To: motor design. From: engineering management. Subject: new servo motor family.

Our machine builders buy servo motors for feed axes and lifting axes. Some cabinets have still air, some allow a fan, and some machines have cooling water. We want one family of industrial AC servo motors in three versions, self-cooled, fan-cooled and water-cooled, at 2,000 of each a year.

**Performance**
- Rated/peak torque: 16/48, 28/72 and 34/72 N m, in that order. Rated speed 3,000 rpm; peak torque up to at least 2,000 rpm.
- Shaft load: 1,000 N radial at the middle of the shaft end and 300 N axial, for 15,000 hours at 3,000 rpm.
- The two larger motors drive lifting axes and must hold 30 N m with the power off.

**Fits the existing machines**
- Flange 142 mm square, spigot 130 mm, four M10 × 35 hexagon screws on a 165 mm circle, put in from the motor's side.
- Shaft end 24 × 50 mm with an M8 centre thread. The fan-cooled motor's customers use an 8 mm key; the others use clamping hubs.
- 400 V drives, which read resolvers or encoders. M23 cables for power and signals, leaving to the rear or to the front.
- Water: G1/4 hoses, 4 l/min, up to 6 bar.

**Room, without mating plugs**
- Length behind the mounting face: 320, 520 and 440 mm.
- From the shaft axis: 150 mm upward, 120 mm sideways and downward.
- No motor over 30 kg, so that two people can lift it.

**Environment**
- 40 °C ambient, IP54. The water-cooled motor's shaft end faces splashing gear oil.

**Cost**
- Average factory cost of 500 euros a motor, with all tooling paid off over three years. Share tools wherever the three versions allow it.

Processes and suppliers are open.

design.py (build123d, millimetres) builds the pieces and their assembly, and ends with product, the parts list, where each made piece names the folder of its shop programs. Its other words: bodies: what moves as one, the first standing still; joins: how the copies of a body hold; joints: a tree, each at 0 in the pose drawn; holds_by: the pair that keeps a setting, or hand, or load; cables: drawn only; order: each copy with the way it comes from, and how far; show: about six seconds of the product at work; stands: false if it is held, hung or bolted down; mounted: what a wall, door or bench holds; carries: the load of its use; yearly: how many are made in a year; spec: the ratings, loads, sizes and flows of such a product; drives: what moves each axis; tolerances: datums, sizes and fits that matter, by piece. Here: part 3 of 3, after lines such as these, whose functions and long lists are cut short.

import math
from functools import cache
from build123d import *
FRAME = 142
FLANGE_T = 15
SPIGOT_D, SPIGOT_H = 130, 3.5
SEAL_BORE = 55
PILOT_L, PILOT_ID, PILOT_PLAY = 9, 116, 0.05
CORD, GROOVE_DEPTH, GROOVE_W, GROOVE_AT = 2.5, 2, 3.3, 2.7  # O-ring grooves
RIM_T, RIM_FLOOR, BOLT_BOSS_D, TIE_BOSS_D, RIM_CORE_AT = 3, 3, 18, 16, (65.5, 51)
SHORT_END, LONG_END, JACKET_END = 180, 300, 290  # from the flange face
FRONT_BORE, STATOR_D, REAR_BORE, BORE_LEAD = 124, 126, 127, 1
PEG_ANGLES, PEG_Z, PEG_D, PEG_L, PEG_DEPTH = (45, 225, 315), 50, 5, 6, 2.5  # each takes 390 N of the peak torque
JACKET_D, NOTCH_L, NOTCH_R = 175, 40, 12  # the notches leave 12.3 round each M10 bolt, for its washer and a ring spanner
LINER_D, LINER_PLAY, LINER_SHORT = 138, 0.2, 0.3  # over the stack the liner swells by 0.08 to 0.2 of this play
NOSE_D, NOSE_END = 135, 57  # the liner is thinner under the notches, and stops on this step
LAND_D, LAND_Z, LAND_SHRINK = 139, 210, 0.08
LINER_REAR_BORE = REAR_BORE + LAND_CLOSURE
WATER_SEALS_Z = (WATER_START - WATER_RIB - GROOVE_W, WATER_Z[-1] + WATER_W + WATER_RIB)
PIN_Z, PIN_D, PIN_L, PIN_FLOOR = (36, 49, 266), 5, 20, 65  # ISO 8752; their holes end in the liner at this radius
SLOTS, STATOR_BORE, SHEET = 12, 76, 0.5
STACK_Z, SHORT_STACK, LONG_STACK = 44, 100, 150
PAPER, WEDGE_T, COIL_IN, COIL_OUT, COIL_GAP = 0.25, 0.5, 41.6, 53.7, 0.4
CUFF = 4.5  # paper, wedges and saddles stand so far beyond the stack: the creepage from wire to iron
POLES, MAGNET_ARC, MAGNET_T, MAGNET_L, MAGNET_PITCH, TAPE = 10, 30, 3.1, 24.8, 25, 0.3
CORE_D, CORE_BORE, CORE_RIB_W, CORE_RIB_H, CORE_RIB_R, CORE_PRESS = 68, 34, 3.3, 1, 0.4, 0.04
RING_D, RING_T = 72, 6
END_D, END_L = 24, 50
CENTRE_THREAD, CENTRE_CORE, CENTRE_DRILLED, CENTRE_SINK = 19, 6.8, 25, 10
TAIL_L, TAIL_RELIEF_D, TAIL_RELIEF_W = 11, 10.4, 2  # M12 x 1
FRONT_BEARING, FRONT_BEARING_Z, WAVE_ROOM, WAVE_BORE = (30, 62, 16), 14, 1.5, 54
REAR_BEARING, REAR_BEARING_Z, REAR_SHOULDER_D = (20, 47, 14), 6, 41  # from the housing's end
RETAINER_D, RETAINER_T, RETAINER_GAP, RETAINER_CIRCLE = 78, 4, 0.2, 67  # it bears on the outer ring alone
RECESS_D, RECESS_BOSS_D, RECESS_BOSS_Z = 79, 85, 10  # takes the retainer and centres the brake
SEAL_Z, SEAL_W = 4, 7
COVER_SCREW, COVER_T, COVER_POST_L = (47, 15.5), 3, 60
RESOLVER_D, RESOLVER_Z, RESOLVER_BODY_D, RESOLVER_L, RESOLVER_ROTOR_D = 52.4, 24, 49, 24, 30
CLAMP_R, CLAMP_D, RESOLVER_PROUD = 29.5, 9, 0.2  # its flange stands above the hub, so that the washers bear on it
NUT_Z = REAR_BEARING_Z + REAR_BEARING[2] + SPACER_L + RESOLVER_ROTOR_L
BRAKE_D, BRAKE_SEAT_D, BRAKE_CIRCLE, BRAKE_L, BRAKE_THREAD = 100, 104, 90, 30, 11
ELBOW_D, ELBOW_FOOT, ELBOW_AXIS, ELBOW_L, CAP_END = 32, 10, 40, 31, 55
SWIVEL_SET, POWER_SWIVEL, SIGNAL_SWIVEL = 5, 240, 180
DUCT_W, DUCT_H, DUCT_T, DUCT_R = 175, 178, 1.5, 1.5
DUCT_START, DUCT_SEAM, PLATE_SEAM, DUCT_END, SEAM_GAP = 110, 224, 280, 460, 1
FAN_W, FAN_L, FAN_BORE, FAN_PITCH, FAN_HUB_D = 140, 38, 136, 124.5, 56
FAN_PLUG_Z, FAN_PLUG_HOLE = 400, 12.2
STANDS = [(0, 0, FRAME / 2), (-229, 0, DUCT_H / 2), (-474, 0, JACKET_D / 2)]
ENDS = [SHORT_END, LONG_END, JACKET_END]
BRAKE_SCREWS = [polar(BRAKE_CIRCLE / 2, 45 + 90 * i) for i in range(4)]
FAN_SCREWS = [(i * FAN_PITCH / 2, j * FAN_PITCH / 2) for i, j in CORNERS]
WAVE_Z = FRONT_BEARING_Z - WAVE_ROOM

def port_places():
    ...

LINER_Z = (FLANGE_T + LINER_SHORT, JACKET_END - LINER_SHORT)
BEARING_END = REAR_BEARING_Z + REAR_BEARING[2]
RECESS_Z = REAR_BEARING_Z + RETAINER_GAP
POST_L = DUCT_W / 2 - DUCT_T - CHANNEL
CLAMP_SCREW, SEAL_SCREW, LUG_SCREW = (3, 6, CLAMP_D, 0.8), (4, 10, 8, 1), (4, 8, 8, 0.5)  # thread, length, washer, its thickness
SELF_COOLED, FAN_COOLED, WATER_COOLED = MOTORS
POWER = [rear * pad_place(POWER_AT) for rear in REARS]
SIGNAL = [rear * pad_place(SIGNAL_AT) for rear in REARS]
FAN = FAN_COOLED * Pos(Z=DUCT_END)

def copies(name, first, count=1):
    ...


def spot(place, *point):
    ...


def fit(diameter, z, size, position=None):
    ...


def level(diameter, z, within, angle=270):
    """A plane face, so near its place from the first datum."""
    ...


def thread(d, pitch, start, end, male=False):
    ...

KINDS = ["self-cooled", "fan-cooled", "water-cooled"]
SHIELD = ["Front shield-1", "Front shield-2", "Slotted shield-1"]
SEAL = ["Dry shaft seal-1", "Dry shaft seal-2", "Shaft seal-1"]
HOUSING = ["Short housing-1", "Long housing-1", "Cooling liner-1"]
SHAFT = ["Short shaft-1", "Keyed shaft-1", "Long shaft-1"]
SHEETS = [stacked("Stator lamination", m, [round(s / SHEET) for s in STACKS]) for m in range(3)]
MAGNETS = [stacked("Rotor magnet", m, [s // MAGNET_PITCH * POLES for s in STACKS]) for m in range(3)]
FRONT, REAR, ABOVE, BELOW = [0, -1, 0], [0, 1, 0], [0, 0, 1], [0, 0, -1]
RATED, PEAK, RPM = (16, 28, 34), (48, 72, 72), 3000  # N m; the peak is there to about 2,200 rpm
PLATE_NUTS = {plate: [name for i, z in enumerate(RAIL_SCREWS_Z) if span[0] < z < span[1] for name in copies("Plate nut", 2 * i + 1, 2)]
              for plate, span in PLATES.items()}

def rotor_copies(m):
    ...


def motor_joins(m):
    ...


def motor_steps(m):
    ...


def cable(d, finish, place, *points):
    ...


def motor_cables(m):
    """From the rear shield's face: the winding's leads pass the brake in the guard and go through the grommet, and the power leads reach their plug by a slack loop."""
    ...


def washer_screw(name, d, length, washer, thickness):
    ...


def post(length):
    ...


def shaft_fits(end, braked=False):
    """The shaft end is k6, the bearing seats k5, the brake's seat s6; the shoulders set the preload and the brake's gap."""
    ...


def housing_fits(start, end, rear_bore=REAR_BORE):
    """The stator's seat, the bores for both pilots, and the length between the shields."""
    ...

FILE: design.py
def liner_fits():
    """The O-rings are squeezed by 17 to 23 %, and the land is 0.04 to 0.12 tight."""
    fits = housing_fits(*LINER_Z, LINER_REAR_BORE)
    fits["features"] += [fit(NOSE_D - LINER_PLAY, FLANGE_T + 10, "h8"), fit(LINER_D - LINER_PLAY, LAND_Z - 5, "h8"),
                         fit(LAND_D + LAND_SHRINK, LAND_Z + 30, "js7"), level(NOSE_D + 1, NOSE_END, 0.05),
                         *({**fit(LINER_D - 2 * GROOVE_DEPTH, z + GROOVE_W / 2, "h9"), "ra": 1.6} for z in WATER_SEALS_Z)]
    return fits


LOCKED = "with thread lock"
BLACK = "black paint"
PM_BRAKE = "permanent-magnet holding brake 24 V 26 W 36 N m, 100 across, face-mounted"
RESOLVER = "frameless resolver size 21, 2 poles, 7 V 10 kHz"
POWER_SOCKET = {"bought": "angled rotatable M23 power socket, 6 pins, 630 V 30 A, keyed", "finish": BLACK, "material": "zinc"}
SIGNAL_SOCKET = {"bought": "angled rotatable M23 signal socket, 12 pins, keyed", "finish": BLACK, "material": "zinc"}
AXIAL_FAN = {"bought": "axial fan 140 x 38 with brushless motor, 24 V 14 W, IP54, M4 inserts", "finish": "black plastic", "material": "PBT-GF30"}
BEARING_6206 = {"bought": "deep groove ball bearing 6206-2Z, 30 x 62 x 16, high-temperature grease", "finish": "steel",
                "material": "bearing steel 100Cr6"}
BEARING_6204 = {"bought": "deep groove ball bearing 6204-2Z/C3, 20 x 47 x 14, high-temperature grease", "finish": "steel",
                "material": "bearing steel 100Cr6"}
PAPER_LINER = {"finish": "white plastic", "material": "card", "flexible": True}
GLASS_TAPE = {"bought": "epoxy glass banding tape 0.1 x 20, three layers", "finish": "#b8a66a plastic", "material": "FR4"}
CLIP = {"finish": "blackened steel", "material": "spring steel", "flexible": True}
SHAFT_THREADS = [[thread(8, 1.25, (0, 0, -END_L), (0, 0, CENTRE_THREAD - END_L)),
                  thread(12, 1, (0, 0, end + NUT_Z - 0.5 + TAIL_L), (0, 0, end + NUT_Z - 0.5 + TAIL_RELIEF_W), True)] for end in ENDS]

product = {
    "name": "AC servo motors, frame 142: self-cooled, fan-cooled and water-cooled",
    "yearly": 2000,
    "pieces": {
        "Front shield": {"folder": "front_shield", "material": "aluminium A380", "finish": "aluminium"},
        "Slotted shield": {"folder": "slotted_shield", "material": "aluminium A380", "finish": "aluminium"},
        "Short housing": {"folder": "short_housing", "material": "aluminium 6063-T6", "finish": BLACK},
        "Long housing": {"folder": "long_housing", "material": "aluminium 6063-T6", "finish": BLACK},
        "Water jacket": {"folder": "water_jacket", "material": "aluminium 6061-T6", "finish": BLACK},
        "Cooling liner": {"folder": "cooling_liner", "material": "aluminium 6061-T6", "finish": "aluminium"},
        "Rear shield": {"folder": "rear_shield", "material": "aluminium A380", "finish": BLACK},
        "Rear cover": {"folder": "rear_cover", "material": "aluminium 5052-H32", "finish": BLACK},
        "Cover gasket": {"folder": "cover_gasket", "material": "foam", "finish": "black rubber"},  # closed-cell silicone sponge
        "Lead grommet": {"folder": "lead_grommet", "material": "silicone", "finish": "black rubber"},
        "Lead guard": {"folder": "lead_guard", "material": "PPS-GF40", "finish": "#e6e0cc plastic"},
        "Bearing retainer": {"folder": "bearing_retainer", "material": "mild steel S235", "finish": "zinc steel"},
        "Brake shim": {"folder": "brake_shim", "material": "stainless steel 304", "finish": "stainless steel"},
        "Stator lamination": {"folder": "stator_lamination", "material": "electrical steel M400-50A", "finish": "steel"},
        "End former": {"folder": "end_former", "material": "PPS-GF40", "finish": "#e6e0cc plastic"},
        # Its laminate is the high-Tg grade FR-15.1, rated 150 C for good; the winding trips at 145 C
        "Star board": {"folder": "star_board", "material": "FR4", "finish": "green plastic"},
        "Short shaft": {"folder": "short_shaft", "material": "steel C45", "finish": "steel", "threads": SHAFT_THREADS[0]},
        "Keyed shaft": {"folder": "keyed_shaft", "material": "steel C45", "finish": "steel", "threads": SHAFT_THREADS[1]},
        "Long shaft": {"folder": "long_shaft", "material": "steel C45", "finish": "steel", "threads": SHAFT_THREADS[2]},
        "Rotor lamination": {"folder": "rotor_lamination", "material": "electrical steel M400-50A", "finish": "steel"},
        "Balance ring": {"folder": "balance_ring", "material": "sintered stainless steel", "finish": "stainless steel"},
        "Resolver spacer": {"folder": "resolver_spacer", "material": "free-cutting steel 11SMnPb30", "finish": "steel"},
        "Front duct": {"folder": "front_duct", "material": "steel DC01", "finish": BLACK},
        "Rear duct": {"folder": "rear_duct", "material": "steel DC01", "finish": BLACK},
        "Front plate": {"folder": "front_plate", "material": "steel DC01", "finish": BLACK},
        "Middle plate": {"folder": "middle_plate", "material": "steel DC01", "finish": BLACK},
        "Window plate": {"folder": "window_plate", "material": "steel DC01", "finish": BLACK},
        "Fan grille": {"folder": "fan_grille", "material": "steel DC01", "finish": BLACK},
        "Short slot liner": {"bought": f"aramid slot paper {PAPER} x {SHORT_STACK + 2 * CUFF:g}, creased", **PAPER_LINER},
        "Long slot liner": {"bought": f"aramid slot paper {PAPER} x {LONG_STACK + 2 * CUFF:g}, creased", **PAPER_LINER},
        "Short slot wedge": {"bought": f"aramid slot closure strip {WEDGE_T} x {SHORT_STACK + 2 * CUFF:g}, creased", **PAPER_LINER},
        "Long slot wedge": {"bought": f"aramid slot closure strip {WEDGE_T} x {LONG_STACK + 2 * CUFF:g}, creased", **PAPER_LINER},
        "Short coil": {"bought": "enamelled copper winding wire 0.95, class H, 60 turns", "finish": "copper", "material": "copper", "grams": 100},
        "Long coil": {"bought": "enamelled copper winding wire 1.12, class H, 42 turns", "finish": "copper", "material": "copper", "grams": 135},
        "Temperature sensor": {"bought": "Pt1000 winding sensor 9 x 5 x 2.5, body and lead with reinforced insulation to IEC 61800-5-1",
                               "finish": "white plastic"},
        "Rotor magnet": {"bought": f"NdFeB N38UH arc magnet, R34 x {MAGNET_T} x {MAGNET_L}, 30 degrees", "finish": "nickel", "grams": 11},
        "Short banding": GLASS_TAPE,
        "Long banding": GLASS_TAPE,
        "Front bearing inner ring": {**BEARING_6206, "grams": 55},
        "Front bearing outer ring": {**BEARING_6206, "grams": 145},
        "Rear bearing inner ring": {**BEARING_6204},
        "Rear bearing outer ring": {**BEARING_6204},
        "Wave spring": {"bought": "wave spring washer 61.4 x 54 x 0.5 for a 6206 bearing, 165 N at 1.5 high", **CLIP},
        "Brake circlip": {"bought": "DIN 471 circlip 25 x 1.2", **CLIP},
        "Dry shaft seal": {"bought": "radial shaft seal 30 x 55 x 7, FKM-covered case, PTFE lip for running without oil", "finish": "black rubber",
                           "material": "rubber FKM"},
        "Shaft seal": {"bought": "radial shaft seal DIN 3760 A 30 x 55 x 7, FKM", "finish": "#8f8a86 rubber", "material": "rubber FKM"},
        "Shaft key": {"bought": "parallel key DIN 6885 A 8 x 7 x 28", "finish": "steel", "material": "steel C45"},
        "Brake key": {"bought": "parallel key DIN 6885 A 8 x 7 x 20", "finish": "steel", "material": "steel C45"},
        "Brake magnet": {"bought": f"{PM_BRAKE}, magnet body", "finish": "zinc steel", "material": "mild steel S235", "grams": 1350,
                         "threads": [thread(5, 0.8, (x, y, 0), (x, y, -BRAKE_THREAD)) for x, y in BRAKE_SCREWS]},
        "Brake armature": {"bought": f"{PM_BRAKE}, armature with hub", "finish": "blackened steel", "material": "mild steel S235", "grams": 530},
        "Resolver stator": {"bought": f"{RESOLVER}, stator", "finish": "steel", "material": "stainless steel 430", "grams": 150},
        "Resolver rotor": {"bought": f"{RESOLVER}, rotor", "finish": "steel", "material": "stainless steel 430", "grams": 70},
        "Resolver nut": {"bought": f"ISO4035 M12x1 {LOCKED}"},
        "Earth lug": {"bought": "crimp ring terminal M4, 4 mm2", "finish": "tin", "material": "copper"},
        "Power socket base": {**POWER_SOCKET, "grams": 40},
        "Power socket elbow": {**POWER_SOCKET, "grams": 85},
        "Signal socket base": {**SIGNAL_SOCKET, "grams": 40},
        "Signal socket elbow": {**SIGNAL_SOCKET, "grams": 80},
        "Power lead plug": {"bought": "keyed snap-in plug insert for M23 power sockets, 6 crimp contacts to 4 mm2, 630 V 30 A",
                            "finish": "black plastic", "material": "PA6-GF30 V0"},
        "Signal lead plug": {"bought": "keyed snap-in plug insert for M23 signal sockets, 12 crimp contacts", "finish": "black plastic",
                             "material": "PA6-GF30 V0"},
        "Dust cap": {"bought": "push-on dust cap for M23 sockets", "finish": "black plastic", "material": "TPE"},
        "Fan frame": {**AXIAL_FAN, "grams": 380, "threads": [thread(4, 0.7, (x, y, 0), (x, y, -12)) for x, y in FAN_SCREWS]},
        "Fan impeller": {**AXIAL_FAN, "grams": 120},
        "Fan plug": {"bought": "M12 panel plug, 4 pins, 4 A, keyed", "finish": "nickel", "material": "brass C360",
                     "threads": [thread(12, 1, (0, 0, 0), (0, 0, -8), True)]},
        "Fan plug nut": {"bought": f"ISO4035 M12x1 {LOCKED}"},
        "Duct post": post(POST_L),
        "Cover post": post(COVER_POST_L),
        "Plate nut": {"bought": "CLINCH M4"},
        "Grille nut": {"bought": "CLINCH M4"},
        "Flat label": {"bought": "self-adhesive polyester warning label 40 x 66", "finish": "white plastic", "material": "PET"},
        "Curved label": {"bought": "self-adhesive polyester warning label 40 x 66", "finish": "white plastic", "material": "PET"},
        "Front O-ring": {"bought": "ORING 120x2.5", "material": "rubber FKM"},
        "Rear O-ring": {"bought": "ORING 123x2.5", "material": "rubber FKM"},
        "Water O-ring": {"bought": "ORING 134x2.5", "material": "rubber EPDM"},
        "Socket O-ring": {"bought": "ORING 18x1.5", "material": "rubber FKM"},
        "Front screw": {"bought": f"ISO4762 M6x20 {LOCKED}", "finish": "zinc steel"},
        "Rear screw": {"bought": f"ISO4762 M6x20 {LOCKED}", "finish": "blackened steel"},
        "Brake screw": {"bought": f"ISO4762 M5x20 {LOCKED}"},
        "Earth screw": washer_screw("captive toothed washer", *LUG_SCREW),
        "Clamp screw": washer_screw(f"captive washer {CLAMP_D}, {LOCKED}", *CLAMP_SCREW),
        "Cover screw": washer_screw(f"captive bonded sealing washer, {LOCKED}", *SEAL_SCREW),
        "Socket screw": {"bought": f"ISO4762 M3x8 {LOCKED}", "finish": "blackened steel"},
        "Guard screw": {"bought": f"ISO4762 M3x8 {LOCKED}", "finish": "blackened steel"},
        "Retainer screw": {"bought": f"ISO4762 M4x8 {LOCKED}", "finish": "blackened steel"},
        "Duct cap screw": {"bought": f"ISO4762 M4x8 {LOCKED}", "finish": "blackened steel"},
        "Stator pin": {"bought": f"parallel pin DIN 7 {PEG_D} x {PEG_L}, tolerance m6", "finish": "steel", "material": "stainless steel 303"},
        "Liner pin": {"bought": f"slotted spring pin ISO 8752 {PIN_D} x {PIN_L}", "finish": "blackened steel", "material": "spring steel"},
        "Rail screw": {"bought": f"ISO7380 M4x8 {LOCKED}", "finish": "zinc steel"},
        "Duct screw": {"bought": f"ISO7380 M4x8 {LOCKED}", "finish": "zinc steel"},
        "Fan screw": {"bought": f"ISO7380 M4x8 {LOCKED}", "finish": "zinc steel"},
    },
    "bodies": {
        "frames": SHIELD,  # three separate motors, each bolted to a machine of its own
        **{f"{kind} rotor": rotor_copies(m) for m, kind in enumerate(KINDS)},
        **{f"{kind} power elbow": [f"Power socket elbow-{m + 1}", f"Dust cap-{2 * m + 1}"] for m, kind in enumerate(KINDS)},
        **{f"{kind} signal elbow": [f"Signal socket elbow-{m + 1}", f"Dust cap-{2 * m + 2}"] for m, kind in enumerate(KINDS)},
        "impeller": ["Fan impeller-1"],
    },
    "joins": [
        *[join for m in range(3) for join in motor_joins(m)],
        *[[seal, shield, "press"] for seal, shield in zip(SEAL, SHIELD)], ["Shaft key-1", "Keyed shaft-1", "press"], ["Brake key-1", "Keyed shaft-1", "press"],
        ["Brake key-2", "Long shaft-1", "press"], ["Cooling liner-1", "Water jacket-1", "press"],
        *[[pin, "Water jacket-1", "press"] for pin in copies("Liner pin", 1, len(PIN_Z))],
        *[[nut, plate, "press"] for plate, nuts in PLATE_NUTS.items() for nut in nuts],
        *[[nut, "Fan grille-1", "press"] for nut in copies("Grille nut", 1, 4)],
        ["Flat label-1", "Short housing-1", "glue"], ["Flat label-2", "Long housing-1", "glue"], ["Curved label-1", "Water jacket-1", "glue"],
    ],
    "joints": [
        *[{"name": f"{kind} shaft", "type": "hinge", "on": "frames", "moves": f"{kind} rotor", "at": list(STANDS[m]), "axis": REAR}
          for m, kind in enumerate(KINDS)],
        {"name": "fan", "type": "hinge", "on": "frames", "moves": "impeller", "at": spot(FAN, 0, 0, -FAN_L / 2), "axis": REAR},
        # A socket by itself turns further; each range ends short of the neighbouring elbow
        *[{"name": f"{kind} {use.lower()} swivel", "type": "hinge", "on": "frames", "moves": f"{kind} {use.lower()} elbow",
           "at": spot(places[m], 0, 0, ELBOW_FOOT), "axis": ABOVE, "range": turn,
           "holds_by": [f"{use} socket base-{m + 1}", f"{use} socket elbow-{m + 1}"]}
          for m, kind in enumerate(KINDS) for use, places, turn in (("Power", POWER, [-POWER_SWIVEL, 0]), ("Signal", SIGNAL, [0, SIGNAL_SWIVEL]))],
    ],
    "drives": [
        *[{"joint": f"{kind} shaft", "by": [SHEETS[m][0], MAGNETS[m][0]], "rated": RATED[m], "peak": PEAK[m], "speed": 6 * RPM, "brake": m > 0}
          for m, kind in enumerate(KINDS)],
        {"joint": "fan", "by": ["Fan frame-1", "Fan impeller-1"], "rated": 0.03, "peak": 0.05, "speed": 6 * 2800, "brake": False},
    ],
    # Supply, all from the drive in its cabinet, which also holds the fuses, the overload trip, the stop circuit and the brakes' varistors:
    #   U, V, W: 400 V from a 540 V link; 10, 17 and 21 A rated, 30, 44 and 44 A peak; power socket, plug, three leads of 4 mm2, star board, coils
    #     the socket's 30 A is its lasting current; the drive allows the peak for 3 s, which warms contacts and leads by less than 10 K
    #   earth: power socket, one lead of 4 mm2, lug and screw in the rear shield; bare seats and threads carry it on to housing or jacket and
    #     cover, the bare shrink fits and the three pins to liner and stack
    #   brakes of the two long motors: 24 V 1.1 A from the drive's brake output; power socket, twin lead
    #   resolver: 7 V 10 kHz 50 mA excitation, sine and cosine; signal socket, six-core lead
    #   Pt1000: the drive's temperature input, which trips at 145 C; signal socket, twin lead
    #   fan: 24 V 0.6 A; M12 plug in the duct's wall, twin lead with a loop that lets the grille be drawn out
    "cables": [
        *[lead for m in range(3) for lead in motor_cables(m)],
        cable(3, "black plastic", FAN_COOLED, ((DUCT_W / 2 - 8, 0, FAN_PLUG_Z), (-1, 0, 0)),
              ((62, -35, FAN_PLUG_Z), (0, -1, 0)), ((42, -60, FAN_PLUG_Z), (-1, 0, 0)), ((FAN_HUB_D / 2 - 6, -30, FAN_PLUG_Z), (0, 1, 0)),
              ((FAN_HUB_D / 2 - 6, 0, DUCT_END - FAN_L), (0, 0, 1))),
    ],
    "order": [step for m in range(3) for step in motor_steps(m)],
    "show": [
        {"move": {"self-cooled power swivel": -150, "self-cooled signal swivel": 90, "water-cooled power swivel": -90}, "seconds": 1},
        {"move": {"self-cooled shaft": 720, "fan-cooled shaft": 720, "water-cooled shaft": 720, "fan": 1440}, "seconds": 2, "steady": True},
        {"move": {"self-cooled shaft": 630, "fan-cooled shaft": 540, "water-cooled shaft": 450, "fan": 2160}, "seconds": 1},
        {"move": {"self-cooled shaft": 0, "fan-cooled shaft": 0, "water-cooled shaft": 0, "fan": 3240}, "seconds": 1.5},
        {"move": {"self-cooled power swivel": 0, "self-cooled signal swivel": 0, "water-cooled power swivel": 0}, "seconds": 1},
    ],
    "carries": [{"on": [name], "newtons": 1000} for name in SHAFT],  # a belt's pull on the middle of the shaft end
    "stands": False,  # in use each hangs on its flange
    "mounted": SHIELD,

    "spec": {
        "grams": 64000,
        "volts": 400,
        "ip": 54,
        "rpm": RPM,
        "mates": [*([name, "PCD 165"] for name in SHIELD), ["Water jacket-1", "G1/4"]],
        "loads": [{"joint": f"{kind} shaft", "newton_metres": peak} for kind, peak in zip(KINDS, PEAK)],
        # Cooling water with a corrosion inhibitor, 4 l/min
        "flows": [{"of": "water", "bar": 6, "in": spot(WATER_COOLED * port_places()[0], 0, 0, -3),
                   "out": spot(WATER_COOLED * port_places()[1], 0, 0, -3), "bore": 3}],
    },
    # The lengths keep the wave spring's room within 1.2 to 2.0, which is 200 to 105 N, and the brake's gap within reach of its shims.
    "tolerances": {
        **{name: {"general": "ISO 2768-mK", "datums": [[0, SPIGOT_D / 2 + 3, 0], [0, SPIGOT_D / 2, -SPIGOT_H / 2]],
                  "features": [fit(SPIGOT_D, -SPIGOT_H / 2, "js6"), fit(FRONT_BORE - PILOT_PLAY, FLANGE_T + 1, "js6", 0.04),
                               fit(FRONT_BEARING[1], FRONT_BEARING_Z + 8, "H6", 0.04), level(FRAME - RIM_T, FLANGE_T, 0.05, 90),
                               level(FRONT_BEARING[1] - 3, WAVE_Z, 0.05), fit(SEAL_BORE, SEAL_Z + SEAL_W / 2, "H8", 0.1)]}
           for name in ("Front shield", "Slotted shield")},
        "Short housing": housing_fits(FLANGE_T, SHORT_END),
        "Long housing": housing_fits(FLANGE_T, LONG_END),
        "Cooling liner": liner_fits(),
        "Water jacket": {"general": "ISO 2768-mK", "datums": [[0, JACKET_D / 2 - 5, JACKET_END], [0, -LAND_D / 2, LAND_Z + 30]],
                         "features": [fit(LAND_D, LAND_Z + 30, "JS7"), fit(NOSE_D, FLANGE_T + 10, "H8", 0.05),
                                      *({**fit(LINER_D, z + GROOVE_W / 2, "H8", 0.05), "ra": 0.8} for z in WATER_SEALS_Z),
                                      level(JACKET_D - 10, FLANGE_T, 0.1), level(LINER_D - 1, NOSE_END, 0.05)]},
        "Rear shield": {"general": "ISO 2768-mK", "datums": [[0, -REAR_BORE / 2 - 3, 0], [0, (REAR_BORE - PILOT_PLAY) / 2, -1]],
                        "features": [fit(REAR_BORE - PILOT_PLAY, -1, "js6"), fit(REAR_BEARING[1], REAR_BEARING_Z + 7, "H6", 0.03),
                                     fit(RESOLVER_D, RESOLVER_Z + 4, "H7", 0.05), fit(RECESS_D, RECESS_Z / 2, "H8", 0.05),
                                     level(REAR_SHOULDER_D + 3, BEARING_END, 0.03), level(RETAINER_CIRCLE, RECESS_Z, 0.03, 90)]},
        "Short shaft": shaft_fits(SHORT_END),
        "Keyed shaft": shaft_fits(LONG_END, braked=True),
        "Long shaft": shaft_fits(JACKET_END, braked=True),
        **{name: {"general": "ISO 2768-mK", "datums": [[0, CORE_BORE / 2 + 2, 0], [0, CORE_BORE / 2, length / 2]],
                  "features": [fit(CORE_BORE, length / 2, "JS6")]}
           for name, length in (("Rotor lamination", SHEET), ("Balance ring", RING_T))},
        "Stator lamination": {"general": "ISO 2768-fH", "datums": [[0, STATOR_D / 2 - 3, 0], [0, STATOR_D / 2, SHEET / 2]],
                              "features": [fit(STATOR_D, SHEET / 2, [0, 0.11])]},
        "together": [[name.removesuffix("-1"), "Stator lamination"] for name in HOUSING],
    },
}
